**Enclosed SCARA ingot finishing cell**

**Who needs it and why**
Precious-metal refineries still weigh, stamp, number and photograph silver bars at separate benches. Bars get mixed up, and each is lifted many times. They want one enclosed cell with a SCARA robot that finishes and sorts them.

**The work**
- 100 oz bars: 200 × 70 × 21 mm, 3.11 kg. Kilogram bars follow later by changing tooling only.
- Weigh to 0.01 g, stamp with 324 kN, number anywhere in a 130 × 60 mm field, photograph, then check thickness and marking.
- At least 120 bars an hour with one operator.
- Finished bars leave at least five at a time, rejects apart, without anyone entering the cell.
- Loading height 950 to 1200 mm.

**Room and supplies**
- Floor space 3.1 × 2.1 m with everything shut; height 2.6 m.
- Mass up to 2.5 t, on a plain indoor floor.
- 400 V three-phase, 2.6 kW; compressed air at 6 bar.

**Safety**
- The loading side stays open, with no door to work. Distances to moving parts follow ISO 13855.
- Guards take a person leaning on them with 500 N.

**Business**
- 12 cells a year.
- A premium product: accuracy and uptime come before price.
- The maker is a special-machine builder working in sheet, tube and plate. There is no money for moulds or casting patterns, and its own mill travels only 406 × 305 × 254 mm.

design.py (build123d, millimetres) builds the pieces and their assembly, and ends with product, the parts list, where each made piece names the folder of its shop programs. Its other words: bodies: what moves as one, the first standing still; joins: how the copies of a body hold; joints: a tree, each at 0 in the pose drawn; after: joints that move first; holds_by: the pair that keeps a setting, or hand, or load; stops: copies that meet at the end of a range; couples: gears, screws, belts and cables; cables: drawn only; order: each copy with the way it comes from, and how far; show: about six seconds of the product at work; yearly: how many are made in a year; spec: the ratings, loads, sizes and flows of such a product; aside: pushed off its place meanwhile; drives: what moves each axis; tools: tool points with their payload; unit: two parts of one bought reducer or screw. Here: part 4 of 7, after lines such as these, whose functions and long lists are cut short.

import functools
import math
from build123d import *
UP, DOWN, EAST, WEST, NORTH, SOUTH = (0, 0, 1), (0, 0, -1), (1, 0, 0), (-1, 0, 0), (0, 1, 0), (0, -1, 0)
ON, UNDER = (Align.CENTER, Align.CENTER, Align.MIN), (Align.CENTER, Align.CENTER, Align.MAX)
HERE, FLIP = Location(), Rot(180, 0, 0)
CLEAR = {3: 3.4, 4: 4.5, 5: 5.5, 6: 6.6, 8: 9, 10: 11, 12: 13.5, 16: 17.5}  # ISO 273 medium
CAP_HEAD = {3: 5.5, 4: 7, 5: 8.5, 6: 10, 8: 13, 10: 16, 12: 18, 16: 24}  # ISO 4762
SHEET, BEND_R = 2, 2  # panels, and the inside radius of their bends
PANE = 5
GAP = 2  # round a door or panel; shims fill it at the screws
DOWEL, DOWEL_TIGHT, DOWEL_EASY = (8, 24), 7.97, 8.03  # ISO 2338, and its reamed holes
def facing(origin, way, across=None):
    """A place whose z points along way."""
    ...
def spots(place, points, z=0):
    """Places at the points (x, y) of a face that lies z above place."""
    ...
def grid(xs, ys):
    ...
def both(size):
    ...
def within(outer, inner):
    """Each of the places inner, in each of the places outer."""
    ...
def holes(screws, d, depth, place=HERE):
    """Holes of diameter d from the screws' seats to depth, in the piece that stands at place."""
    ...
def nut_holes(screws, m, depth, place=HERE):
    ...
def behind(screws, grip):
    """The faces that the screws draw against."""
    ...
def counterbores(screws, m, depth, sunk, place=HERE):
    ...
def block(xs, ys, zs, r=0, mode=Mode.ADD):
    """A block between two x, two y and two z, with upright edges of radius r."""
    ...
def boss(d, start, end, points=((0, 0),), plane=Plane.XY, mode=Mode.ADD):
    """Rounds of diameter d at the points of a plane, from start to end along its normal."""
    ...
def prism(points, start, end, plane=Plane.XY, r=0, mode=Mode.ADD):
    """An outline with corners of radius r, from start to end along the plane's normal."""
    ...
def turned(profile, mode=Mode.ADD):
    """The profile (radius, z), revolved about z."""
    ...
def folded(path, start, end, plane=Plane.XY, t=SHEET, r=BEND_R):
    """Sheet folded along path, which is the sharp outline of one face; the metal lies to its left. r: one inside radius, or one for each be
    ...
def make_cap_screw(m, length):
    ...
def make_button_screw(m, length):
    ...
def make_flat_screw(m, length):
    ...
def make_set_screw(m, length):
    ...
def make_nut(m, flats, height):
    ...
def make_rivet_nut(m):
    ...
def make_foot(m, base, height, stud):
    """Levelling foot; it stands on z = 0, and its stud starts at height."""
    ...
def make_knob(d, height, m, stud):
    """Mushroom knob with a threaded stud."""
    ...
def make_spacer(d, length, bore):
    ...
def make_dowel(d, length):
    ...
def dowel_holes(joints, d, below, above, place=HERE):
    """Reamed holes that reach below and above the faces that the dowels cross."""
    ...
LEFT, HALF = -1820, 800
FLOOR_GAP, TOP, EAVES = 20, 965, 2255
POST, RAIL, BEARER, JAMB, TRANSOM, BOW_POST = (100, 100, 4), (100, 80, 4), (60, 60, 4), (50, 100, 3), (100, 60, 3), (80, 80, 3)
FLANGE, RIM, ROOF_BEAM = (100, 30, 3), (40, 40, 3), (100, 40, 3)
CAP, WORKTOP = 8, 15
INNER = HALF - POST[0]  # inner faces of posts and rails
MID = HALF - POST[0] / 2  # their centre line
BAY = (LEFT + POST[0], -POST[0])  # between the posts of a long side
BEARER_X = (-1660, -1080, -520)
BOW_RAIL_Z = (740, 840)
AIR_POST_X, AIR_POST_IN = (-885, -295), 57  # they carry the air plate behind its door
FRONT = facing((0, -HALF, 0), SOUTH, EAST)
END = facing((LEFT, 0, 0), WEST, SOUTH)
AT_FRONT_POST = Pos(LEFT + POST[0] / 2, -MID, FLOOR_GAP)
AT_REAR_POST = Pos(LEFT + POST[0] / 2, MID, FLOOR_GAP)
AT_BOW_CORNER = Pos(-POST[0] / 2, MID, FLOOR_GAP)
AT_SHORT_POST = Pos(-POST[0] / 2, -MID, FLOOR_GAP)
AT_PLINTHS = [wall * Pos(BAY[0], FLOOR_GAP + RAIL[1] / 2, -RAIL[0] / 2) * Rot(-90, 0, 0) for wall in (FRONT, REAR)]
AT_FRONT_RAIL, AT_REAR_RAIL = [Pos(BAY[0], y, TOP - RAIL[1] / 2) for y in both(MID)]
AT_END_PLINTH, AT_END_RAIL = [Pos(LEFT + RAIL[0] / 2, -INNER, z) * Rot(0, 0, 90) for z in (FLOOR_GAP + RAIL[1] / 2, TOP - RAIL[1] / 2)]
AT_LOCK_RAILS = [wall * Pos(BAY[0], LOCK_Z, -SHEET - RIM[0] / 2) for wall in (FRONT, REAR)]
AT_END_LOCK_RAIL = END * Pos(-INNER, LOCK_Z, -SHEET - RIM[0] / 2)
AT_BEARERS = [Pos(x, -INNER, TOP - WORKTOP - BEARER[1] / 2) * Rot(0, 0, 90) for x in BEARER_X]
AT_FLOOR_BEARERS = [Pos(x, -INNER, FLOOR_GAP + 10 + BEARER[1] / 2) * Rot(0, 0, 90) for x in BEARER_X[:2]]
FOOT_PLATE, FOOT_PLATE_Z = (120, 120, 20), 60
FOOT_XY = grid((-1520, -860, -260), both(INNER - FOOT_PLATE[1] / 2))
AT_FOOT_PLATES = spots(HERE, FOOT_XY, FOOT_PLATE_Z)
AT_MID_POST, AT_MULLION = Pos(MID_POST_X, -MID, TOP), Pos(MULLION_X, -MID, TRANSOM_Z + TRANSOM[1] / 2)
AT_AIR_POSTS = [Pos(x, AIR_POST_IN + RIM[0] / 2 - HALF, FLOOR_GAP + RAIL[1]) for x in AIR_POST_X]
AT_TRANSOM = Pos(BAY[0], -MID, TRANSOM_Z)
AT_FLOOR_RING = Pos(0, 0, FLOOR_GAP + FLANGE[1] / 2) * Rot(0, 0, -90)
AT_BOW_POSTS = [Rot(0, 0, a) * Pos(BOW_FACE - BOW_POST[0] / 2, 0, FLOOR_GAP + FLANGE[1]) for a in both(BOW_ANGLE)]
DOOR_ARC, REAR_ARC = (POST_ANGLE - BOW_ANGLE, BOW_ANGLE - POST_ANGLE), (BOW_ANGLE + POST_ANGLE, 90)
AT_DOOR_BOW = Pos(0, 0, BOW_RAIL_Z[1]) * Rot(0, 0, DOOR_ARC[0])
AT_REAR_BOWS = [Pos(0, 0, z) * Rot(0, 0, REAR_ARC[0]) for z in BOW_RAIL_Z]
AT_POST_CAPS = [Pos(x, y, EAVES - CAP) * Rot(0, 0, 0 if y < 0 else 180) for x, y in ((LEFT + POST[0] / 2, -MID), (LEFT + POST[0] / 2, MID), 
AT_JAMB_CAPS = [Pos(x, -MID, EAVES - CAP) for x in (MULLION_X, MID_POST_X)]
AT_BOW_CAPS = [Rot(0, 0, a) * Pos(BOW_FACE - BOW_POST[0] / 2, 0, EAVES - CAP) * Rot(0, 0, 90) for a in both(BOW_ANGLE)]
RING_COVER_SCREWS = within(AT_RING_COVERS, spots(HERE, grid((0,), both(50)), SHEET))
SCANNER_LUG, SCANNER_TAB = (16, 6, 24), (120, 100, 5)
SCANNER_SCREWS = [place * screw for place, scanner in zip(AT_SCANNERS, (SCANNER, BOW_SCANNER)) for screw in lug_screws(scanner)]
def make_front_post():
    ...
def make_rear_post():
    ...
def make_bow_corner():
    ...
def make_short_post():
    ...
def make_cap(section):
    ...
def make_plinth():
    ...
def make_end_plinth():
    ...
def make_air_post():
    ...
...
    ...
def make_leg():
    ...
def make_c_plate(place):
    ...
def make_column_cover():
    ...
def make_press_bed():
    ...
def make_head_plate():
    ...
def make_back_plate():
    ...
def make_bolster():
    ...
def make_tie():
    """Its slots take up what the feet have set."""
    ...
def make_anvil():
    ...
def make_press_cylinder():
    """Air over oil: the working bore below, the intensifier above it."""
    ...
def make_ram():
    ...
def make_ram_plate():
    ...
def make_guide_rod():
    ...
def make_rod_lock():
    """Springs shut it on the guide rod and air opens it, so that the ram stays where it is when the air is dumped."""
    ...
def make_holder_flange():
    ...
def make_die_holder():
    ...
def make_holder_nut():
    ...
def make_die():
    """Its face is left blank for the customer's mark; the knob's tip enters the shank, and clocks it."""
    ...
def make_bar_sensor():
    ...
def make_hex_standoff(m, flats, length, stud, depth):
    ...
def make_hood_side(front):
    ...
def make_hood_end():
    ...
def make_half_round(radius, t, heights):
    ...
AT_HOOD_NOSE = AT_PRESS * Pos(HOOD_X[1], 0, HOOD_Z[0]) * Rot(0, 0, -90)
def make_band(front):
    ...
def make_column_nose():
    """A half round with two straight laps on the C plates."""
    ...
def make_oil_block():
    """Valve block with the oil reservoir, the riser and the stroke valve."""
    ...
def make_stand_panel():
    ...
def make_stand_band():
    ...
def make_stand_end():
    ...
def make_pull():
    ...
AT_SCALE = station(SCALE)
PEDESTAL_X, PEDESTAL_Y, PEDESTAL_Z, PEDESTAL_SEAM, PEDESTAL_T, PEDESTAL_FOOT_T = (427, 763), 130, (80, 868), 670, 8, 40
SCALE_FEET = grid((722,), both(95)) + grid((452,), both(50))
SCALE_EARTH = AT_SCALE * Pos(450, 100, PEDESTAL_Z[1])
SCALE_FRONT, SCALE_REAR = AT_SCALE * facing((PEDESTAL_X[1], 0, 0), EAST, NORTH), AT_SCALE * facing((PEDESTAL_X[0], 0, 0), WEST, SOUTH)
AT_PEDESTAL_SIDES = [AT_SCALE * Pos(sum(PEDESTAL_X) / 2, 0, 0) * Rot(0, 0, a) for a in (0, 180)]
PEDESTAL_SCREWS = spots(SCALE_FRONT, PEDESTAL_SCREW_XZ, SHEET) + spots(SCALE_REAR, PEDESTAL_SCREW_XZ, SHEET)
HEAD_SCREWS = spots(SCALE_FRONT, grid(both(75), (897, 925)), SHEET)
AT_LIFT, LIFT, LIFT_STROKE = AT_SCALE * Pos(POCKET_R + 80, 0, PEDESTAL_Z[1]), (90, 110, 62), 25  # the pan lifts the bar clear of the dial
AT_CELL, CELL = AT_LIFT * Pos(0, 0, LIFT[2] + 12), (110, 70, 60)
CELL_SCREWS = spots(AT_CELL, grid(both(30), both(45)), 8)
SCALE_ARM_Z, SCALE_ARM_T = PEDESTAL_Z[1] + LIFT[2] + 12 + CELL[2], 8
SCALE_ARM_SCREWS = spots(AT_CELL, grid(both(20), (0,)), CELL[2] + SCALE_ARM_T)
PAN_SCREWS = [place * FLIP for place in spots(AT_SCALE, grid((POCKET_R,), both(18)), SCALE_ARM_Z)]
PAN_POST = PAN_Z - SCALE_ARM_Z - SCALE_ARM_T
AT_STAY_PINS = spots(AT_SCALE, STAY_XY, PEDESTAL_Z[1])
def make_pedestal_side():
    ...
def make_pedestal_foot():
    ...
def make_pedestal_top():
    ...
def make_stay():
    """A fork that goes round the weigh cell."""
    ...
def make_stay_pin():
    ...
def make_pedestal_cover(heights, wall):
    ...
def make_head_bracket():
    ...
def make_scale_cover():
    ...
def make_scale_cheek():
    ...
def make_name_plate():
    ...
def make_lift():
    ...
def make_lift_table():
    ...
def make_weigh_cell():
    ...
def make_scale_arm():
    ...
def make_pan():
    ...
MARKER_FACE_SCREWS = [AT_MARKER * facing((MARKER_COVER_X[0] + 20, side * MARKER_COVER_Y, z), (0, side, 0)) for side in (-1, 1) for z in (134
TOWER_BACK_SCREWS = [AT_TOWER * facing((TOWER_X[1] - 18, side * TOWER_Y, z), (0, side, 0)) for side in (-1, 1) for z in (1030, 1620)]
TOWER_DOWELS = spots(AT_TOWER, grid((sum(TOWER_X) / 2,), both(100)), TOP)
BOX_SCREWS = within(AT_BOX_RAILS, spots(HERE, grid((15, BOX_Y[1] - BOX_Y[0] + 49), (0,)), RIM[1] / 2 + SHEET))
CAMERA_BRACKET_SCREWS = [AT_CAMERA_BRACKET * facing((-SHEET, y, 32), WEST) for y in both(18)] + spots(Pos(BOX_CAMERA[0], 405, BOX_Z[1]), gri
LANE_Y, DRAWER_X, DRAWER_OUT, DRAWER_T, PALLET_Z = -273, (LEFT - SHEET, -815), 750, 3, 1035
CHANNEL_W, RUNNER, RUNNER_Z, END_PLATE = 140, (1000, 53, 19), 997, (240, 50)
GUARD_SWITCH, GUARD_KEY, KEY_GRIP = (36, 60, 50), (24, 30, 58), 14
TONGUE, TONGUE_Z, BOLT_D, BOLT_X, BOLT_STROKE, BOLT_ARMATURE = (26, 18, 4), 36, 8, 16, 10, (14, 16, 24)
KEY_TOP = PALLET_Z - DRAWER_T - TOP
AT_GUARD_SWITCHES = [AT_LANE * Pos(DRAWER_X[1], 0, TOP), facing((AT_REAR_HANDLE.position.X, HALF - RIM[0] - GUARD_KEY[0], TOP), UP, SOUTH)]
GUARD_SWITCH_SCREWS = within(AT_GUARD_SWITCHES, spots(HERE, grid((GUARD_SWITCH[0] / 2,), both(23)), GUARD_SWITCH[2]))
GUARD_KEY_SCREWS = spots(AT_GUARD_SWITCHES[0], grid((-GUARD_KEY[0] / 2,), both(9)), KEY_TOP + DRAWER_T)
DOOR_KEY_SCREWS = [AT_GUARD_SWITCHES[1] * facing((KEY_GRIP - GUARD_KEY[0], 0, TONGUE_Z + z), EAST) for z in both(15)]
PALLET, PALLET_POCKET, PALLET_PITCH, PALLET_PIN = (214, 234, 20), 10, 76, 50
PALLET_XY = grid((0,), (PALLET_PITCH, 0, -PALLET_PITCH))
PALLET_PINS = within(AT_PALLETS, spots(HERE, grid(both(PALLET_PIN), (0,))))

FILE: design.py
def make_drawer_back():
    """It shuts the opening in the side pane while the drawer is out."""
    x = DRAWER_X[0] + DRAWER_OUT
    with BuildPart() as back:
        block((x - DRAWER_T, x), both(END_PLATE[0] / 2), (PALLET_Z, PALLET_Z + END_PLATE[1]))
    return back.part


@functools.cache
def make_guard_switch():
    d, low, high = BOLT_ARMATURE
    with BuildPart() as switch:
        block((0, GUARD_SWITCH[0]), both(GUARD_SWITCH[1] / 2), (0, GUARD_SWITCH[2]), 3)
        block((0, TONGUE[0] + 4), both(TONGUE[1] / 2 + 7), (TONGUE_Z - 3, TONGUE_Z + 3), mode=Mode.SUBTRACT)  # wide enough for the door's arc
        boss(BOLT_D + 0.1, high, TONGUE_Z + 8, [(BOLT_X, 0)], mode=Mode.SUBTRACT)
        boss(d + 0.1, low - BOLT_STROKE, high, [(BOLT_X, 0)], mode=Mode.SUBTRACT)
        holes(GUARD_SWITCH_SCREWS[:2], CLEAR[5], GUARD_SWITCH[2], AT_GUARD_SWITCHES[0])
    return switch.part


@functools.cache
def make_guard_bolt():
    d, low, high = BOLT_ARMATURE
    with BuildPart() as bolt:
        boss(d, low, high, [(BOLT_X, 0)])
        boss(BOLT_D, high, TONGUE_Z + 7, [(BOLT_X, 0)])
    return bolt.part


@functools.cache
def make_guard_key():
    """It is screwed on by its top or by its back."""
    length, w, t = TONGUE
    with BuildPart() as key:
        block((-GUARD_KEY[0], 0), both(GUARD_KEY[1] / 2), (KEY_TOP - GUARD_KEY[2], KEY_TOP), 3)
        block((-5, length), both(w / 2), (TONGUE_Z - t / 2, TONGUE_Z + t / 2), 4)
        boss(BOLT_D + 1, 0, KEY_TOP, [(BOLT_X, 0)], mode=Mode.SUBTRACT)
        holes(GUARD_KEY_SCREWS, 5, DRAWER_T + 10, AT_GUARD_SWITCHES[0])
        counterbores(DOOR_KEY_SCREWS, 5, KEY_GRIP, GUARD_KEY[0] - KEY_GRIP, AT_GUARD_SWITCHES[1])
    return key.part


@functools.cache
def make_pallet():
    """The heads of two screws locate it."""
    with BuildPart() as pallet:
        block(both(PALLET[0] / 2), both(PALLET[1] / 2), (0, PALLET[2]), 8)
        with BuildSketch(Plane.XY.offset(PALLET[2])):
            with Locations(*PALLET_XY):
                RectangleRounded(BAR[1] + 2, BAR[0] + 2, 6)
        extrude(amount=-PALLET_POCKET, mode=Mode.SUBTRACT)
        with Locations(*grid(both(PALLET_PIN), (0,))):
            Hole(CAP_HEAD[6] / 2 + 0.1)
    return pallet.part


# ---------------------------------------------------------------- SCARA robot; z = 0 under its base, x along the arms
# A catalogue robot, bought whole with its controller and cables: its drives are inside it, undrawn. The cell's maker adds the riser and the gripper.

RISER_T, UPPER_ARM, FOREARM = 50, 350, 300
ROBOT = Pos(-1550, -490, TOP + RISER_T) * Rot(0, 0, 90)
ELBOW = ROBOT * Pos(UPPER_ARM, 0, 0)
QUILL = ELBOW * Pos(FOREARM, 0, 0)
DRAFT, RACE, BEARING_PLAY = 1.5, 3, 0.05

BASE_R, BASE_REAR, BASE_BOX, BASE_TOP, BASE_FOOT, BASE_FOOT_T, BASE_NECK = 80, -192, 68, 206, 105, 12, (134, 253)
PORT_X, PORT_RECESS, CONDUIT_X = -140, (76, 30), -150  # power, encoders and air come in from below
BASE_SOCKET, BASE_SOCKETS, PUSH_IN, BASE_AIR = (22, 20), grid(both(16), (0,)), (10, 12), grid((0,), both(19))
ARM_R, ARM_Z, FOREARM_R, FOREARM_Z = 64, (256, 302), 65, (306, 345)
AT_ROBOT_PORT = ROBOT * Pos(PORT_X, 0, 0)
RISER_SCREWS = spots(ROBOT, grid(both(80), both(88)), BASE_FOOT_T)
RISER_DOWELS, BASE_DOWELS = [spots(ROBOT, grid((0,), both(92)), z) for z in (-RISER_T, 0)]

# What turns in a bearing: its d, its two ends, and the height of its race.
SHOULDER_OUTPUT, ELBOW_OUTPUT = (86, (216, ARM_Z[0]), 240), (72, (276, FOREARM_Z[0]), 290)
SPLINE_NUT, SCREW_NUT = (42, (296, 338), 315), (42, (368, 422), 395)
QUILL_D, QUILL_BORE, QUILL_Z, SPLINE, LEAD, QUILL_FLAT = 20, 12, (254, 664), (4.2, 1.5), 20, (1.5, 6)

# The cover's sections: z, rear end, nose, half width.
COVER_SKIRT = [(400, -65, 365, 65), (410, -65, 364, 65), (420, -65, 359, 65), (429, -65, 351, 65)]
COVER_CROWN = [(429, -59, 349, 63.5), (445, -58, 322, 62), (461, -56, 287, 60), (476, -49, 252, 56), (489, -30, 221, 50), (499, 8, 194, 41), (506, 55, 165, 27)]
COVER_SEAM, COVER_TOP = 1, COVER_CROWN[-1][0] + 2
AT_BASE_FITTING, AT_COVER_FITTING, FITTING_H = ROBOT * Pos(CONDUIT_X, 0, BASE_TOP), ELBOW * Pos(-15, 0, 495) * Rot(0, -22, 0), 26
ARM_AIR = grid((38,), both(7))  # the robot's two air lines end here

GRIPPER_BAR, GRIPPER_Z, GRIPPER_HUB, COLLAR, BUFFER = (370, 30, 20), 246, (44, 16), (40, 12), (40, 8)
TOOL_X, CUP_PITCH, SMALL_CUP_X, CUP_D, CUP_H = 105, 120, 170, (60, 30), 42  # two cups in front take the bar of 100 oz, the rear one a kilo bar
HUB_Z, COLLAR_Z = GRIPPER_Z + GRIPPER_BAR[2], QUILL_Z[1] - 4 - COLLAR[1]
GRIPPER_SCREWS = [screw * FLIP for screw in spots(QUILL, grid(both(16), (0,)), GRIPPER_Z)]
AT_GRIPPER_HUB = QUILL * Pos(0, 0, HUB_Z)
HUB_PINCH = facing((-8.5, QUILL_D / 2 + 1, GRIPPER_HUB[1] / 2), WEST)  # the screw lies on the quill's flat
AT_BUFFERS = [QUILL * Pos(0, 0, COLLAR_Z - BUFFER[1]), AT_GRIPPER_HUB * Pos(0, 0, GRIPPER_HUB[1])]
AT_CUPS = spots(QUILL, grid((TOOL_X - CUP_PITCH / 2, TOOL_X + CUP_PITCH / 2), (0,)), GRIPPER_Z) + [QUILL * Rot(0, 0, 180) * Pos(SMALL_CUP_X, 0, GRIPPER_Z)]
# From buffer to buffer. The controller works from -210 to 0, and slows down before each end.
LIFT_RANGE = (SCREW_NUT[1][1] + BUFFER[1] - COLLAR_Z, SPLINE_NUT[1][0] - HUB_Z - GRIPPER_HUB[1] - BUFFER[1])


def drafted(sketch, z, height, r=0):
    """A body of the casting: it narrows away from the parting at z, and its far edge has the radius r."""
    with BuildPart(mode=Mode.PRIVATE) as body:
        extrude(Plane.XY.offset(z) * sketch, amount=abs(height))
        draft(body.faces().sort_by(Axis.Z)[1:-1], Plane.XY.offset(z), DRAFT)
        if r:
            fillet(body.faces().sort_by(Axis.Z)[-1].edges(), r)
        if height < 0:
            mirror(about=Plane.XY.offset(z), mode=Mode.REPLACE)
    return body.part


def slot_plan(rear, nose, half, r=None):
    with BuildSketch(mode=Mode.PRIVATE) as plan:
        with Locations(((rear + nose) / 2, 0)):
            RectangleRounded(nose - rear, 2 * half, r) if r else Circle(half) if nose - rear == 2 * half else SlotOverall(nose - rear, 2 * half)
    return plan.sketch


def base_plan():
    with BuildSketch(mode=Mode.PRIVATE) as plan:
        Circle(BASE_R)
        with Locations((BASE_REAR / 2, 0)):
            Rectangle(-BASE_REAR, 2 * BASE_BOX)
        fillet(plan.vertices().group_by(Axis.X)[0], 22)
        fillet([v for v in plan.vertices() if abs(math.hypot(v.X, v.Y) - BASE_R) < 0.01 and v.X < -10], 12)
    return plan.sketch


def journal(size, x=0, play=0):
    """What turns in a bearing at x or, with play, the room for it."""
    d, (low, high), z = size
    r, half = d / 2 + play, RACE + play
    with BuildPart(mode=Mode.PRIVATE) as body:
        turned([(0, low - play), (r, low - play), (r, z - half), (r + RACE, z), (r, z + half), (r, high + play), (0, high + play)])
    return Pos(x, 0, 0) * body.part


def make_riser():
    with BuildPart() as riser:
        block((BASE_REAR - 4, BASE_FOOT + 3), both(BASE_FOOT + 5), (-RISER_T, 0), 20)
        block((-172, 50), both(50), (-RISER_T, 0), 30, Mode.SUBTRACT)
        holes(RISER_SCREWS, CLEAR[10], BASE_FOOT_T + RISER_T, ROBOT)
        dowel_holes(BASE_DOWELS, DOWEL_TIGHT, RISER_T, 0, ROBOT)
    return riser.part


def make_base():
    """Its foot takes four M10 and two dowels of 8; its sockets and air ports stand in a recess underneath."""
    recess_d, recess_depth = PORT_RECESS
    with BuildPart() as base:
        add(drafted(base_plan(), 0, BASE_TOP))
        add(drafted(slot_plan(-BASE_FOOT, BASE_FOOT, BASE_FOOT, 18), 0, BASE_FOOT_T, 3))
        boss(BASE_NECK[0], BASE_TOP, BASE_NECK[1])
        add(journal(SHOULDER_OUTPUT, play=BEARING_PLAY), mode=Mode.SUBTRACT)
        boss(recess_d, 0, recess_depth, [(PORT_X, 0)], mode=Mode.SUBTRACT)
        for (d, length), points in ((BASE_SOCKET, BASE_SOCKETS), (PUSH_IN, BASE_AIR)):
            boss(d, recess_depth - length, recess_depth, [(PORT_X + x, y) for x, y in points])
        holes(RISER_SCREWS, CLEAR[10], BASE_FOOT_T, ROBOT)
        dowel_holes(BASE_DOWELS, DOWEL_EASY, 0, BASE_FOOT_T, ROBOT)
    return base.part


@functools.cache
def make_fitting():
    with BuildPart() as fitting:
        turned([(10.3, 0), (17, 0), (17, 6), (14.5, 7), (14.5, FITTING_H - 3), (12.5, FITTING_H), (10.3, FITTING_H)])
    return fitting.part


def make_upper_arm():
    with BuildPart() as arm:
        add(drafted(slot_plan(-ARM_R, UPPER_ARM + ARM_R, ARM_R), ARM_Z[0], ARM_Z[1] - ARM_Z[0], 5))
        add(journal(SHOULDER_OUTPUT))
        add(journal(ELBOW_OUTPUT, UPPER_ARM, BEARING_PLAY), mode=Mode.SUBTRACT)
    return arm.part


def make_forearm():
    """The second arm with its cover."""
    pad, cover_z = Plane(ELBOW.inverse() * AT_COVER_FITTING), FOREARM_Z[1] + COVER_SEAM
    seam_r = FOREARM_R - COVER_SEAM
    with BuildPart() as arm:
        for rows in (COVER_SKIRT, COVER_CROWN):
            loft([Plane.XY.offset(z) * slot_plan(rear, nose, half) for z, rear, nose, half in rows])
        extrude(Plane.XY.offset(cover_z) * slot_plan(*COVER_SKIRT[0][1:]), amount=COVER_SKIRT[0][0] - cover_z)
        extrude(Plane.XY.offset(FOREARM_Z[1]) * slot_plan(-seam_r, FOREARM + seam_r, seam_r), amount=COVER_SEAM)
        add(drafted(slot_plan(-FOREARM_R, FOREARM + FOREARM_R, FOREARM_R), FOREARM_Z[1], FOREARM_Z[0] - FOREARM_Z[1], 5))
        block((100, 150), both(16), (COVER_CROWN[-1][0], COVER_TOP), 6)  # raised pad
        boss(PUSH_IN[0], COVER_TOP - PUSH_IN[1], COVER_TOP, ARM_AIR)
        boss(44, -9, 0, plane=pad)
        boss(42, 0, 8, plane=pad, mode=Mode.SUBTRACT)
        add(journal(ELBOW_OUTPUT))
        for nut in (SPLINE_NUT, SCREW_NUT):
            add(journal(nut, FOREARM, BEARING_PLAY), mode=Mode.SUBTRACT)
        boss(QUILL_D + 4, SPLINE_NUT[1][1], SCREW_NUT[1][0], [(FOREARM, 0)], mode=Mode.SUBTRACT)
        boss(SCREW_NUT[0] + 4, COVER_SKIRT[1][0], COVER_TOP, [(FOREARM, 0)], mode=Mode.SUBTRACT)
    return arm.part


def make_quill_nut(size):
    with BuildPart() as nut:
        add(journal(size))
        boss(QUILL_D + 0.06, *size[1], mode=Mode.SUBTRACT)
        if size == SPLINE_NUT:  # the rows of balls
            for side in (-1, 1):
                block(both(SPLINE[0] / 2 - 0.03), (side * (QUILL_D / 2 - SPLINE[1] + 0.05), side * (QUILL_D / 2 + 1)), size[1])
    return nut.part


def make_quill():
    """With its stop collar, and a flat at its end for the tool."""
    flat_z = HUB_Z + GRIPPER_HUB[1] / 2
    with BuildPart() as quill:
        boss(QUILL_D, *QUILL_Z)
        for side in (-1, 1):
            block(both(SPLINE[0] / 2), (side * (QUILL_D / 2 - SPLINE[1]), side * QUILL_D), QUILL_Z, mode=Mode.SUBTRACT)
        block(both(QUILL_D), (QUILL_D / 2 - QUILL_FLAT[0], QUILL_D), (flat_z - QUILL_FLAT[1] / 2, flat_z + QUILL_FLAT[1] / 2), mode=Mode.SUBTRACT)
        boss(COLLAR[0], COLLAR_Z, COLLAR_Z + COLLAR[1])
        boss(QUILL_BORE, *QUILL_Z, mode=Mode.SUBTRACT)
    return quill.part


def slit_ring(size, pinch, m):
    """A ring on the quill, slit on one side, with the holes for the screw that draws it shut."""
    add(make_spacer(*size, QUILL_D))
    block(both(1), (0, size[0]), (0, size[1]), mode=Mode.SUBTRACT)
    counterbores([pinch], m, -pinch.position.X, size[0])
    holes([pinch], m, size[0])


def make_gripper_hub():
    with BuildPart() as hub:
        slit_ring(GRIPPER_HUB, HUB_PINCH, 5)
        holes(GRIPPER_SCREWS, 5, GRIPPER_BAR[2] + GRIPPER_HUB[1], AT_GRIPPER_HUB)
    return hub.part


def make_gripper_bar():
    with BuildPart() as bar:
        block(both(GRIPPER_BAR[0] / 2), both(GRIPPER_BAR[1] / 2), (GRIPPER_Z, HUB_Z))
        Hole(QUILL_D / 2 + 0.25)
        holes(GRIPPER_SCREWS, CLEAR[5], GRIPPER_BAR[2], QUILL)
        holes([place * FLIP for place in AT_CUPS], 10, GRIPPER_BAR[2], QUILL)
    return bar.part


@functools.cache
def make_cup_stem(tee=False):
    with BuildPart() as stem:
        turned([(0, 14), (5, 14), (5, 0), (7, 0), (7, -24), (4, -24), (4, -30), (1.5, -30), (1.5, -12), (0, -12)])
        boss(8, -16, 16 * tee, [(0, -17)], Plane.YZ)  # hose fitting
        boss(3, -16, 16 * tee, [(0, -17)], Plane.YZ, Mode.SUBTRACT)
    return stem.part


@functools.cache
def make_cup(d, bellows=True):
    """It is stretched 3% over the stem's nipple."""
    outside, inside = ([(6.5, -29), (0.37 * d, -33), (d / 4, -36)], [(d / 4 - 3, -36), (0.37 * d - 4, -33), (3.88, -31)]) if bellows else ([(6.5, -36)], [(3.88, -38)])
    with BuildPart() as cup:
        turned([(3.88, -24), (6.5, -24), *outside, (d / 2, -CUP_H), (d / 2 - (3 if bellows else 1), -CUP_H), *inside])
    return cup.part


# ---------------------------------------------------------------- electrics and air

BACKPLATE_Y, BACKPLATE_X, BACKPLATE_Z = -420, (-1690, -1050), (FLOOR_GAP + 10 + BEARER[1], TOP - WORKTOP - BEARER[1] - GAP)
BACKPLATE = facing((0, BACKPLATE_Y, 0), SOUTH, EAST)
BACKPLATE_SCREWS = [facing((x, BACKPLATE_Y - 25, z + way[2] * 3), way) for z, way in zip(BACKPLATE_Z, (UP, DOWN)) for x in BEARER_X[:2]]
AT_ISOLATOR, ISOLATOR = END * Pos(-MID, 840), (84, 120, 76)  # on the rear post, worked from outside
ISOLATOR_SCREWS = spots(AT_ISOLATOR, grid((0,), (72,)) + grid(both(30), (-72,)), 7)
AT_GLAND, MAINS_PORT = AT_ISOLATOR * facing((0, -ISOLATOR[1] / 2, 40), SOUTH), facing((LEFT + 65, INNER, 840), SOUTH)
BACKPLATE_EARTH, FRAME_EARTH = BACKPLATE * Pos(-1660, 200), Pos(BEARER_X[0], -520, BACKPLATE_Z[0])  # the coat is masked under each earth screw
WORKTOP_EARTH = Pos(-1180, -470, TOP - WORKTOP) * FLIP
DIN_RAIL, DIN_Z = (560, 35, 7.5), (740, 500, 290)  # top hat rail, EN 60715
AT_DIN_RAILS = spots(BACKPLATE, grid((sum(BACKPLATE_X) / 2,), DIN_Z))
DIN_RAIL_SCREWS = within(AT_DIN_RAILS, spots(HERE, grid(both(270), (0,)), 1))
# On the rails: x, the rail, and width
BREAKER, SMALL_BREAKERS = (-1600, 0, (54, 86, 72)), [(x, 0, (18, 86, 72)) for x in (-1550, -1370, -1335)]  # for the supply, the robot and the marker
CONTACTORS, SAFETY_RELAY, SUPPLY = [(x, 0, (45, 80, 86)) for x in (-1495, -1435, -1128)], (-1280, 0, (45, 100, 114)), (-1190, 0, (60, 126, 114))
INVERTER, PLC, NETWORK = (-1520, 1, (72, 146, 136)), (-1360, 1, (200, 100, 76)), (-1225, 1, (40, 100, 80))
BELT_DRIVERS, TERMINALS = [(x, 1, (22, 100, 110)) for x in (-1175, -1135)], (-1370, 2, (300, 60, 48))
CONTROLLER, AT_CONTROLLER = (440, 270, 170), Pos(sum(BACKPLATE_X) / 2, -130, BACKPLATE_Z[0] + 3)
CONTROLLER_TRAY_SCREWS = spots(AT_CONTROLLER, grid(both((BEARER_X[1] - BEARER_X[0]) / 2), both(120)))
CONTROLLER_SCREWS = spots(AT_CONTROLLER, grid(both(CONTROLLER[0] / 2 + 12), both(100)), 2)
FRAME_NUTS = (behind(DOOR_LOCKS, STRIP + SHEET) + behind(FASCIA_LOCKS + REAR_SKIRT_SCREWS, SHEET) + BOW_PANE_NUTS[::2] + behind(REAR_FRAME_SCREWS[:6], RIM[2] + GAP) + behind(BACKPLATE_SCREWS[:2], 3)
              + behind(BACKPLATE_SCREWS[2:], 3 + GAP) + behind(CONTROLLER_TRAY_SCREWS, 3) + [FRAME_EARTH] + DOOR_EARTHS + AT_DOOR_PINS)
ROOF_NUTS = behind(REAR_FRAME_SCREWS[6:], RIM[2] + GAP) + BOW_PANE_NUTS[1::2]
RING_NUTS = behind(SCANNER_SCREWS[2:], SCANNER_LUG[1]) + behind(RING_COVER_SCREWS, SHEET)
AT_SHIMS = behind(INNER_WALL_SCREWS + TRAY_SCREWS, SHEET + GAP) + behind(BACKPLATE_SCREWS[2:] + REAR_FRAME_SCREWS, 3 + GAP)

AIR_FACE = FRONT * Pos(0, 0, AIR_PLATE[2] - AIR_POST_IN)
AT_AIR_UNIT, AT_VALVES, AT_AIR_SWITCH = spots(AIR_FACE, [(-761, 485), (-433, 378), (-440, 555)])
AIR_UNIT_SCREWS, VALVE_SCREWS, AIR_SWITCH_SCREWS = [spots(place, grid(both(x), (y,)), 4) for place, x, y in ((AT_AIR_UNIT, 62, 58), (AT_VALVES, 132, -30), (AT_AIR_SWITCH, 30, -18))]


def on_rail(device):
    return BACKPLATE * Pos(device[0], DIN_Z[device[1]], 0)


def make_backplate():
    y, (low, high) = BACKPLATE_Y, BACKPLATE_Z
    with BuildPart() as plate:
        folded([(y - 42, low), (y + 3, low), (y + 3, high), (y - 42, high)], *BACKPLATE_X, Plane.YZ, 3, 3)
        holes(BACKPLATE_SCREWS, CLEAR[6], 3)
        nut_holes(DIN_RAIL_SCREWS, 5, 4)
        nut_holes([BACKPLATE_EARTH], 6, 3)
    return plate.part


def make_isolator():
    w, h, d = ISOLATOR
    with BuildPart() as case:
        block(both(w / 2), both(h / 2), (0, d), 6)
        block(both(w / 2), both(h / 2 + 22), (0, 7), 6)
        boss(60, d, d + 8)
        block(both(7), both(28), (d + 8, d + 30), 3)  # the handle takes a padlock
        holes(ISOLATOR_SCREWS, CLEAR[4], 7, AT_ISOLATOR)
        holes([AT_GLAND], 20, 12, AT_ISOLATOR)
    return case.part


def make_gland():
    with BuildPart() as gland:
        turned([(6, -9), (10, -9), (10, 0), (12.5, 0), (12.5, 6.5), (10.5, 6.5), (10.5, 10), (12.5, 10), (12.5, 21), (9, 27), (6, 27)])
    return gland.part


@functools.cache
def make_din_rail():
    length, w, h = DIN_RAIL
    half = [(13.5, 0), (13.5, h - 1), (w / 2, h - 1), (w / 2, h), (12.5, h), (12.5, 1)]
    with BuildPart() as rail:
        prism(half + [(-y, z) for y, z in half[::-1]], -length / 2, length / 2, Plane.YZ)
        holes(DIN_RAIL_SCREWS[:2], CLEAR[5], 1, AT_DIN_RAILS[0])
    return rail.part


@functools.cache
def make_device(size):
    """A housing with a terminal step above and below, and a clip for the rail."""
    w, h, d = size
    half = [(14, 2), (h / 2, 2), (h / 2, 0.7 * d), (0.3 * h, 0.7 * d), (0.3 * h, d)]
    clip = [(14, 2), (14, DIN_RAIL[2] - 1), (DIN_RAIL[1] / 2, DIN_RAIL[2] - 1), (DIN_RAIL[1] / 2, DIN_RAIL[2])]
    with BuildPart() as device:
        prism(half + [(-y, z) for y, z in half[::-1]], -w / 2, w / 2, Plane.YZ)
        prism(clip + [(-y, z) for y, z in clip[::-1]], -w / 2, w / 2, Plane.YZ, mode=Mode.SUBTRACT)
    return device.part


def make_controller_tray():
    with BuildPart() as tray:
        block(both((BACKPLATE_X[1] - BACKPLATE_X[0]) / 2), both(145), (-3, 0), 5)
        holes(CONTROLLER_TRAY_SCREWS, CLEAR[6], 3, AT_CONTROLLER)
        nut_holes(CONTROLLER_SCREWS, 5, 5, AT_CONTROLLER)
    return tray.part


def make_controller():
    with BuildPart() as case:
        Box(*CONTROLLER, align=ON)
        block(both(CONTROLLER[0] / 2 + 24), both(120), (0, 2))
        holes(CONTROLLER_SCREWS, CLEAR[5], 2, AT_CONTROLLER)
    return case.part


def make_air_plate():
    with BuildPart() as plate:
        block(*AIR_PLATE[:2], (-AIR_PLATE[2], 0), 5)
        holes(AIR_PLATE_SCREWS, CLEAR[5], AIR_PLATE[2], AIR_FACE)
        holes(AIR_UNIT_SCREWS + VALVE_SCREWS + AIR_SWITCH_SCREWS, 5, 4 + AIR_PLATE[2], AIR_FACE)
        holes(spots(HERE, AIR_PORTS), 26, AIR_PLATE[2])
    return plate.part


def make_air_unit():
    """Shut-off valve, filter-regulator, soft-start dump valve and branch block in a row; the inlet is G1/2."""
    with BuildPart() as unit:
        block(both(75), (-40, 68), (0, 4), 0)
        for x, w, h in ((-94, 56, 42), (-32, 62, 45), (32, 62, 45), (94, 56, 40)):
            block((x - w / 2, x + w / 2), both(h), (4, 70), 5)
        block(both(118), both(25), (12, 62))
        for x, d, start, end in ((-32, 48, 45, 150), (-32, 46, -45, -170), (32, 40, 45, 80), (32, 22, 80, 108), (32, 26, -45, -80)):
            boss(d, -start, -end, [(x, 40)], Plane.XZ)
        holes(AIR_UNIT_SCREWS, CLEAR[5], 4, AT_AIR_UNIT)
    return unit.part


def make_air_bowl(x, d, start, end):
    with BuildPart() as bowl:
        boss(d, -start, -end, [(x, 40)], Plane.XZ)
    return bowl.part


VALVE_PITCH, VALVES = 27, 8


def make_manifold():
    row = [((k - (VALVES - 1) / 2) * VALVE_PITCH, y) for k in range(VALVES) for y in (-22, 4)]
    with BuildPart() as manifold:
        block(both(141), both(39), (0, 4), 3)
        block(both(122), (-39, 25), (4, 44), 2)
        block((112, 122), (-39, 100), (4, 58))
        block((-110, 112), (86, 100), (4, 46))
        boss(14, 44, 60, row)  # push-in fittings
        boss(6, 48, 60, row, mode=Mode.SUBTRACT)
        boss(22, -141, 141, [(4, 24)], Plane.YZ)
        holes(VALVE_SCREWS, CLEAR[5], 4, AT_VALVES)
    return manifold.part


def make_valve_coils():
    with BuildPart() as coils:
        block((-108, 108), (25, 86), (4, 20))
        with BuildSketch(Plane.XY.offset(20)):
            with Locations((0, 55.5)):
                with GridLocations(VALVE_PITCH, 0, VALVES, 1):
                    Rectangle(VALVE_PITCH - 6, 61)
        extrude(amount=24)
    return coils.part


def make_air_switch():
    with BuildPart() as switch:
        block(both(40), (-25, 14), (0, 4), 3)
        block((-18, 26), both(14), (4, 40), 3)
        boss(16, -59, 59, [(0, 22)], Plane.YZ)
        holes(AIR_SWITCH_SCREWS, CLEAR[5], 4, AT_AIR_SWITCH)
    return switch.part


def terminal(device, side, along=0, out=20):
    """A point on a device's upper (1) or lower (-1) terminals."""
    return device[0] + along, BACKPLATE_Y - out, DIN_Z[device[1]] + side * device[2][1] / 2


def route(start, *moves):
    """Corners, each given by what changes."""
    corners = [start]
    for move in moves:
        corners.append(tuple(move.get(axis, v) for axis, v in zip("xyz", corners[-1])) if isinstance(move, dict) else move)
    return corners


def laid(d, corners, body="frame", place=HERE):
    """Points and directions of a cable that rounds each corner at four diameters."""
    corners = [(place * Pos(corner)).position for corner in map(tuple, corners)]
    ways = [(b - a).normalized() for a, b in zip(corners, corners[1:])]
    points = [(corners[0], ways[0])]
    for corner, a, b in zip(corners[1:], ways, ways[1:]):
        back = 4 * d * max(math.tan(math.acos(a.dot(b)) / 2), 0.5)
        points += [(corner - a * back, a), (corner + b * back, b)]
    return [[body, [round(v, 1) for v in p], [round(v, 3) + 0 for v in way]] for p, way in [*points, (corners[-1], ways[-1])]]


def via(body, place, point, way):
    return laid(0, [point, Vector(point) + way], body, place)[:1]


def cable(d, finish, *parts):
    return {"d": d, "finish": finish, "through": [point for part in parts for point in (part if isinstance(part[0][0], str) else laid(d, part))]}


def link(d, finish, start, end, z):
    """From one terminal to another, by way of the height z."""
    return cable(d, finish, route(start, dict(z=z), (*end[:2], z), end))

def earth(along, screw, *moves):
    """From an earth terminal to the ring lug under a screw's head."""
    return cable(4, EARTH, route(terminal(TERMINALS, -1, along, 30), *moves, tuple((screw * Pos(0, 0, 6)).position)))


def door_earth(stud, screw):
    """Its loop lets the door be lifted off and leant aside."""
    x, y, z = (stud.inverse() * screw).position
    return cable(4, EARTH, laid(4, route((0, 0, 9), dict(z=40), dict(y=150), dict(x=x), dict(y=y), dict(z=z + 6)), "frame", stud))


POWER, SIGNAL, EARTH, HOSE, OIL_HOSE = "black rubber", "grey rubber", "#9bb520 plastic", "#3d7fd0 plastic", "#2c2d30 plastic"
AIR_Y, POST_X, PORT_Y, UNDER_TOP = AIR_POST_IN - HALF - AIR_PLATE[2], LEFT + POST[0] / 2, -MID + 10, 850
MOTOR_Z = ROLLER_Z + 36


def to_base(xy, length):
    """The moves that take a lead under the robot, and up to its socket or port."""
    x, y, z = (AT_ROBOT_PORT * Pos(*xy, PORT_RECESS[1] - length)).position
    return dict(y=y), dict(x=x), dict(z=z)


if __name__ == "__main__":
    assembly = Compound(children=[
        AT_FRONT_POST * make_front_post(),  # Front post-1
        AT_END_PLINTH * make_end_plinth(),  # End plinth-1
        AT_REAR_POST * make_rear_post(),  # Rear post-1
        *[place * make_plinth() for place in AT_PLINTHS],  # Plinth
        AT_SHORT_POST * make_short_post(),  # Short post-1
        AT_BOW_CORNER * make_bow_corner(),  # Bow corner post-1
        *[place * make_floor_bearer() for place in AT_FLOOR_BEARERS],  # Floor bearer
        *[place * make_foot_plate() for place in AT_FOOT_PLATES],  # Foot plate
        *[place * make_lock_rail(AT_LOCK_RAILS[0], BAY[1] - BAY[0]) for place in AT_LOCK_RAILS],  # Lock rail
        AT_END_LOCK_RAIL * make_lock_rail(AT_END_LOCK_RAIL, 2 * INNER),  # End lock rail-1
        AT_FRONT_RAIL * make_top_rail(AT_FRONT_RAIL, BAY[1] - BAY[0]),  # Front rail-1
        AT_REAR_RAIL * make_top_rail(AT_REAR_RAIL, BAY[1] - BAY[0]),  # Rear rail-1
        AT_END_RAIL * make_top_rail(AT_END_RAIL, 2 * INNER),  # End rail-1
        *[place * make_bearer() for place in AT_BEARERS],  # Bearer
        *[place * make_air_post() for place in AT_AIR_POSTS],  # Air post
        AT_MID_POST * make_jamb(AT_MID_POST),  # Mid post-1
        AT_TRANSOM * make_transom(),  # Transom-1
        AT_MULLION * make_jamb(AT_MULLION),  # Mullion-1
        AT_FLOOR_RING * make_floor_ring(),  # Floor ring-1
        AT_BOW_POSTS[0] * make_bow_post(AT_BOW_POSTS[0]),  # Lock post-1
        AT_BOW_POSTS[1] * make_bow_post(AT_BOW_POSTS[1]),  # Hinge post-1
        AT_DOOR_BOW * make_bow_rail(DOOR_ARC),  # Door bow-1
        Rot(0, 0, LOCK_ANGLE) * Pos(0, 0, BOW_RAIL_Z[0] - KEEPER_T / 2) * make_door_keeper(),  # Door keeper-1
        AT_POST_BUFFER * make_buffer(40, 34, 6, 10),  # Post buffer-1
        *[place * make_bow_rail(REAR_ARC) for place in AT_REAR_BOWS],  # Rear bow
        *[place * make_cap(POST) for place in AT_POST_CAPS + [Pos(-POST[0] / 2, -MID, TOP - CAP)]],  # Post cap
        *[place * make_cap(JAMB) for place in AT_JAMB_CAPS],  # Jamb cap
        *[place * make_cap(BOW_POST) for place in AT_BOW_CAPS],  # Bow post cap
        *[place * make_foot(16, 80, 35, 80) for place in spots(HERE, FOOT_XY)],  # Frame foot
        *[place * make_nut(16, 24, 14.8) for place in spots(HERE, FOOT_XY, FOOT_PLATE_Z + FOOT_PLATE[2]) + [place * FLIP for place in spots(AT_PRESS, PRESS_FEET, STAND_Z)]],  # Foot nut
        *[place * make_rivet_nut(5) for place in behind(INNER_WALL_SCREWS + TRAY_SCREWS, SHEET + GAP) + behind(COLUMN_BACK_SCREWS, SHEET) + behind(SIDE_PANE_SCREWS, PANE) + behind(HINGE_SCREWS[:4], 3) + behind(CONTROLLER_SCREWS, 2) + behind(DIN_RAIL_SCREWS, 1) + behind(PEDESTAL_SCREWS + HEAD_SCREWS, SHEET) + behind(BED_SCREWS, SIDE_T) + behind(MARKER_FACE_SCREWS, SHEET) + behind(CAMERA_BRACKET_SCREWS[:2], SHEET) + behind(TOWER_BACK_SCREWS, SHEET) + behind(BOX_SCREWS, SHEET) + behind(CAMERA_BRACKET_SCREWS[2:], SHEET) + behind(WINDOW_PANE_SCREWS, PANE + FRAME_T) + behind(ROOF_PANE_SCREWS + HALF_PANE_SCREWS, PANE) + behind(REAR_PANE_SCREWS, PANE) + behind(HINGE_SCREWS[4:], 3) + behind(AIR_PLATE_SCREWS, AIR_PLATE[2]) + behind(SIDE_RAIL_SCREWS, PANE)],  # Rivet nut M5
        *[place * make_rivet_nut(6) for place in FRAME_NUTS + [BACKPLATE_EARTH] + ROOF_NUTS + PALLET_PINS],  # Rivet nut M6
        *[place * make_rivet_nut(8) for place in behind(WORKTOP_SCREWS, WORKTOP)],  # Rivet nut M8
        *[place * make_spacer(18, GAP, CLEAR[6]) for place in AT_SHIMS],  # Shim
        *[place * make_door_pin() for place in AT_DOOR_PINS],  # Door pin
        AT_CONTROLLER * make_controller_tray(),  # Controller tray-1
        AT_CONTROLLER * make_controller(),  # Robot controller-1
        *[place * make_button_screw(5, 16) for place in CONTROLLER_SCREWS + DIN_RAIL_SCREWS + INNER_WALL_SCREWS + MARKER_FACE_SCREWS + CAMERA_BRACKET_SCREWS[:2] + CAMERA_BRACKET_SCREWS[2:] + BOX_SCREWS + COLUMN_SCREWS + APRON_SCREWS + COLUMN_BACK_SCREWS + WINDOW_SCREWS],  # Panel screw
        *[place * make_button_screw(6, 16) for place in CONTROLLER_TRAY_SCREWS],  # Button screw M6x16
        HERE * make_backplate(),  # Backplate-1
        *[place * make_cap_screw(6, 12) for place in [BACKPLATE_EARTH] + [FRAME_EARTH] + [WORKTOP_EARTH] + [PRESS_EARTH] + [SCALE_EARTH] + DOOR_EARTHS],  # Earth screw
        *[place * make_din_rail() for place in AT_DIN_RAILS],  # DIN rail
        on_rail(BREAKER) * make_device(BREAKER[2]),  # Main breaker-1
        *[place * make_device(SMALL_BREAKERS[0][2]) for place in [on_rail(SMALL_BREAKERS[0])] + [on_rail(device) for device in SMALL_BREAKERS[1:]]],  # Branch breaker
        *[place * make_device(CONTACTORS[0][2]) for place in [on_rail(device) for device in CONTACTORS]],  # Contactor
        on_rail(SAFETY_RELAY) * make_device(SAFETY_RELAY[2]),  # Safety relay-1
        on_rail(SUPPLY) * make_device(SUPPLY[2]),  # Power supply-1
        on_rail(INVERTER) * make_device(INVERTER[2]),  # Inverter-1
        on_rail(PLC) * make_device(PLC[2]),  # PLC-1
        on_rail(NETWORK) * make_device(NETWORK[2]),  # Network switch-1
        *[place * make_device(BELT_DRIVERS[0][2]) for place in [on_rail(device) for device in BELT_DRIVERS]],  # Belt driver
        on_rail(TERMINALS) * make_device(TERMINALS[2]),  # Terminals-1
        *[place * make_cap_screw(6, 16) for place in BACKPLATE_SCREWS],  # Cap screw M6x16
        HERE * make_inner_wall(),  # Inner wall-1
        *[place * make_grommet() for place in [facing((INNER_WALL_X + SHEET, y, z), EAST) for y, z in INNER_WALL_PORTS] + CABLE_PORTS + [MAINS_PORT] + spots(HERE, GROMMETS, TOP) + [HINGE_POST_PORT]],  # Grommet
        AT_DIAL * make_indexer(),  # Indexer-1
        AT_DIAL * make_indexer_flange(),  # Indexer flange-1
        AT_CAM * make_indexer_cam(),  # Indexer cam-1
        *[place * Pos(0, 0, -DOWEL[1] / 2) * make_dowel(*DOWEL) for place in INDEXER_DOWELS + [HUB_DOWEL] + CYLINDER_DOWELS + RISER_DOWELS + BASE_DOWELS + TOWER_DOWELS],  # Dowel
        AT_CAM * make_dial_gearmotor(),  # Dial gearmotor-1
        AT_CAM * make_sleeve(CAM_D, 40, 70, (40, 70), 100, 6),  # Dial gearmotor shaft-1
        *[place * make_cap_screw(8, 120) for place in GEARMOTOR_SCREWS],  # Gearmotor screw
        AT_CAM * collar_screw(CAM_D, 100) * make_set_screw(6, 8),  # Cam set screw-1
        HERE * make_worktop(),  # Worktop-1
        *[place * make_cap_screw(10, 35) for place in INDEXER_SCREWS],  # Indexer screw
        *[place * make_flat_screw(8, 30) for place in WORKTOP_SCREWS],  # Countersunk screw M8x30
        AT_PRESS * make_stand_plate(STAND_Z),  # Stand foot plate-1
        *[place * make_leg() for place in [place * Rot(0, 0, 180 * (k % 2)) for k, place in enumerate(AT_LEGS)]],  # Stand leg
        AT_PRESS * make_stand_plate(C_Z[0] - STAND_T),  # Stand top-1
        AT_C_PLATES[1] * make_c_plate(AT_C_PLATES[1]),  # Rear C plate-1
        AT_PRESS * make_press_bed(),  # Press bed-1
        AT_PRESS * make_head_plate(),  # Head plate-1
        AT_PRESS * make_back_plate(),  # Back plate-1
        AT_C_PLATES[0] * make_c_plate(AT_C_PLATES[0]),  # Front C plate-1
        *[place * make_foot(16, 100, 45, 80) for place in spots(AT_PRESS, PRESS_FEET)],  # Press foot
        AT_PRESS * Pos(GUIDE_ROD[0], 0, THROAT_Z[1]) * make_spacer(25, 30, GUIDE_ROD[1] + 0.06),  # Guide bush-1
        AT_PRESS * make_press_cylinder(),  # Press cylinder-1
        AT_PRESS * make_ram(),  # Ram-1
        *[place * make_cap_screw(16, 80) for place in CYLINDER_SCREWS],  # Cylinder screw
        AT_PRESS * make_ram_plate(),  # Ram plate-1
        AT_PRESS * Pos(GUIDE_ROD[0], 0, RAM_Z) * make_guide_rod(),  # Guide rod-1
        GUIDE_ROD_SCREW * make_cap_screw(8, 65),  # Guide rod screw-1
        AT_ROD_LOCK * make_rod_lock(),  # Rod lock-1
        *[place * make_cap_screw(6, 80) for place in ROD_LOCK_SCREWS],  # Rod lock screw
        *[place * make_bar_sensor() for place in [AT_BAR_SENSOR] + AT_BELT_SENSORS],  # Bar sensor
        *[place * make_cap_screw(3, 20) for place in BAR_SENSOR_SCREWS + BELT_SENSOR_SCREWS],  # Bar sensor screw
        AT_PRESS * make_holder_flange(),  # Holder flange-1
        AT_PRESS * make_die_holder(),  # Die holder-1
        AT_PRESS * Pos(0, 0, FLANGE_Z) * FLIP * make_holder_nut(),  # Holder lock nut-1
        *[place * make_cap_screw(8, 90) for place in HOLDER_SCREWS],  # Holder screw
        AT_PRESS * make_die(),  # Die-1
        AT_PRESS * Pos(0, 0, DIE_Z + DIE_NOSE[1] - STRIPPER[1]) * make_spacer(*STRIPPER, DIE_NOSE[0] - 1),  # Stripper-1
        AT_DIE_KNOB * make_knob(36, 28, 8, 16),  # Die knob-1
        AT_PRESS * make_bolster(),  # Bolster-1
        *[place * make_cap_screw(12, 70) for place in BOLSTER_SCREWS],  # Bolster screw
        AT_PRESS * make_anvil(),  # Anvil-1
        *[place * make_cap_screw(6, 25) for place in ANVIL_SCREWS],  # Cap screw M6x25
        AT_PRESS * make_column_nose(),  # Column nose-1
        *[place * make_button_screw(6, 12) for place in NOSE_SCREWS],  # Button screw M6x12
        *[PRESS_FRONT * Pos(0, 0, z) * make_column_cover() for z in (C_OUT, -C_OUT - SHEET)],  # Column cover
        *[place * make_button_screw(6, 12) for place in COLUMN_COVER_SCREWS],  # Button screw M6x12
        *[place * make_hex_standoff(8, 17, HOOD_Y - SHEET - C_OUT, 12, 16) for place in AT_HOOD_POSTS],  # Hood post
        PRESS_FRONT * Pos(0, 0, HOOD_Y - SHEET) * make_hood_side(True),  # Hood front-1
        AT_PRESS * make_hood_end(),  # Hood end-1
        AT_HOOD_NOSE * make_half_round(HOOD_Y - SHEET, SHEET, HOOD_Z),  # Hood nose-1
        PRESS_FRONT * Pos(0, 0, -HOOD_Y) * make_hood_side(False),  # Hood rear-1
        PRESS_FRONT * Pos(0, 0, HOOD_Y) * make_band(True),  # Front band-1
        PRESS_FRONT * Pos(0, 0, -HOOD_Y - STRIP) * make_band(False),  # Rear band-1
        AT_HOOD_NOSE * make_half_round(HOOD_Y, STRIP, (HOOD_Z[0], BAND_TOP)),  # Nose band-1
        HOOD_SCREWS[0] * make_spacer(40, SHEET, 8.4),  # Hood washer-1
        *[place * make_button_screw(8, 12) for place in [HOOD_SCREWS[0] * Pos(0, 0, SHEET)] + HOOD_SCREWS[1:]],  # Hood screw
        AT_OIL_BLOCK * make_oil_block(),  # Oil block-1
        *[place * make_cap_screw(6, 25) for place in OIL_BLOCK_SCREWS],  # Cap screw M6x25
        *[place * make_stand_panel() for place in AT_STAND_SIDES],  # Stand panel
        *[place * make_stand_band() for place in AT_STAND_SIDES],  # Stand band
        *[place * make_lock() for place in STAND_LOCKS + DOOR_LOCKS + FASCIA_LOCKS],  # Panel lock
        *[place * make_pull() for place in AT_PULLS],  # Recessed pull
        AT_PRESS * make_stand_end(),  # Stand end-1
        *[place * make_button_screw(6, 12) for place in STAND_SCREWS + STAND_END_SCREWS],  # Button screw M6x12
        AT_PRESS * make_tie(),  # Press tie-1
        *[place * make_cap_screw(10, 20) for place in TIE_FOOT_SCREWS + TIE_SCREWS],  # Tie screw
        AT_SCALE * make_pedestal_foot(),  # Pedestal foot plate-1
        *[place * make_pedestal_side() for place in AT_PEDESTAL_SIDES],  # Pedestal side
        AT_SCALE * make_pedestal_top(),  # Pedestal top-1
        AT_SCALE * make_head_bracket(),  # Scale cover bracket-1
        *[place * make_nut(12, 18, 10.8) for place in [place * FLIP for place in spots(AT_SCALE, SCALE_FEET, PEDESTAL_Z[0])]],  # Scale foot nut
        *[place * make_foot(12, 110, 48, 62) for place in spots(AT_SCALE, SCALE_FEET[:2])],  # Scale foot
        *[place * make_foot(12, 50, 48, 62) for place in spots(AT_SCALE, SCALE_FEET[2:])],  # Rear scale foot
        *[place * make_stay_pin() for place in AT_STAY_PINS],  # Stay pin
        AT_SCALE * make_stay(),  # Scale stay-1
        AT_LIFT * make_lift(),  # Scale lift-1
        AT_LIFT * make_lift_table(),  # Scale lift table-1
        AT_CELL * make_weigh_cell(),  # Weigh cell-1
        *[place * make_cap_screw(5, 16) for place in CELL_SCREWS],  # Cap screw M5x16
        AT_SCALE * make_scale_arm(),  # Scale arm-1
        *[place * make_cap_screw(5, 16) for place in SCALE_ARM_SCREWS],  # Cap screw M5x16
        *[place * make_spacer(12, PAN_POST, CLEAR[5]) for place in behind(PAN_SCREWS, SCALE_ARM_T + PAN_POST)],  # Pan post
        AT_SCALE * make_pan(),  # Scale pan-1
        *[place * make_cap_screw(5, 45) for place in PAN_SCREWS],  # Pan screw
        SCALE_FRONT * make_pedestal_cover((PEDESTAL_Z[0], PEDESTAL_SEAM - 1), SCALE_FRONT),  # Pedestal lower cover-1
        SCALE_FRONT * make_pedestal_cover((PEDESTAL_SEAM + 1, PEDESTAL_Z[1]), SCALE_FRONT),  # Pedestal upper cover-1
        SCALE_REAR * make_pedestal_cover(PEDESTAL_Z, SCALE_REAR),  # Pedestal rear cover-1
        *[place * make_button_screw(5, 12) for place in PEDESTAL_SCREWS + HEAD_SCREWS + TOWER_BACK_SCREWS],  # Black panel screw
        AT_SCALE * make_scale_cover(),  # Scale cover-1
        *[place * make_scale_cheek() for place in spots(AT_SCALE, [(0, PEDESTAL_Y), (0, SHEET - PEDESTAL_Y)])],  # Scale cheek
        SCALE_FRONT * Pos(0, 985, SHEET) * make_name_plate(),  # Name plate-1
        *[place * make_standoff() for place in spots(AT_DIAL, STANDOFF_XY, TOP)],  # Standoff
        AT_DIAL * make_slide_plate(),  # Slide plate-1
        *[place * make_flat_screw(8, 30) for place in SEAT_SCREWS],  # Countersunk screw M8x30
        AT_DIAL * make_track(),  # Track-1

        *[place * make_flat_screw(4, 16) for place in TRACK_SCREWS],  # Countersunk screw M4x16
        *[place * make_guide() for place in AT_GUIDES],  # Guide ring
        *[place * make_knob(20, 20, 6, 32) for place in GUIDE_KNOBS],  # Guide knob
        *[place * make_flat_screw(8, 110) for place in SLIDE_SCREWS],  # Slide plate screw
        AT_DIAL * make_hub(),  # Dial hub-1
        *[place * make_cap_screw(8, 40) for place in HUB_SCREWS],  # Hub screw
        *[place * Pos(0, 0, -DIAL_DOWEL[1] / 2) * make_dowel(*DIAL_DOWEL) for place in DIAL_DOWELS],  # Dial dowel
        AT_DIAL * make_dial(),  # Dial-1
        *[place * make_disc(*MAGNET) for place in [place * FLIP for place in AT_KEEPERS]],  # Magnet
        *[place * make_insert() for place in AT_INSERTS],  # Insert
        *[place * make_flat_screw(4, 12) for place in KEEPER_SCREWS],  # Keeper screw
        *[place * make_handle() for place in AT_HANDLES],  # Bow handle
        AT_DIAL_PIN * make_dial_pin(),  # Dial pin-1
        AT_INDEX_PLATE * make_index_plate(),  # Index plate-1
        *[place * make_flat_screw(6, 30) for place in HANDLE_SCREWS + [DIAL_PIN_SCREW]],  # Countersunk screw M6x30
        *[place * make_knob(25, 24, 8, 34) for place in AT_DIAL_KNOBS],  # Dial knob
        *[place * make_bed() for place in BELTS],  # Belt bed
        *[place * make_roller(False) for place in AT_NOSE_ROLLERS],  # Nose roller
        *[place * make_drive_roller() for place in AT_DRIVE_ROLLERS],  # Drive roller
        *[place * make_conveyor_belt() for place in BELTS],  # Conveyor belt
        *[place * make_bearing_ring(True) for place in AT_NOSE_BEARINGS],  # Belt bearing inner ring
        *[place * make_bearing_ring(False) for place in AT_NOSE_BEARINGS],  # Belt bearing outer ring
        *[place * make_bearing_ring(True) for place in AT_TAKE_UPS],  # Belt bearing inner ring
        *[place * make_bearing_ring(False) for place in AT_TAKE_UPS],  # Belt bearing outer ring
        *[place * make_side_plate() for place in AT_SIDES],  # Side plate
        *[place * make_bracket() for place in AT_BRACKETS],  # Belt bracket
        *[place * make_cap_screw(6, 16) for place in BRACKET_SCREWS + BRACKET_FOOT_SCREWS],  # Cap screw M6x16
        *[place * make_guide_post() for place in AT_GUIDE_POSTS],  # Guide post
        *[place * make_cap_screw(6, 25) for place in GUIDE_POST_SCREWS],  # Cap screw M6x25
        *[place * make_belt_motor() for place in AT_BELT_MOTORS],  # Belt gearmotor
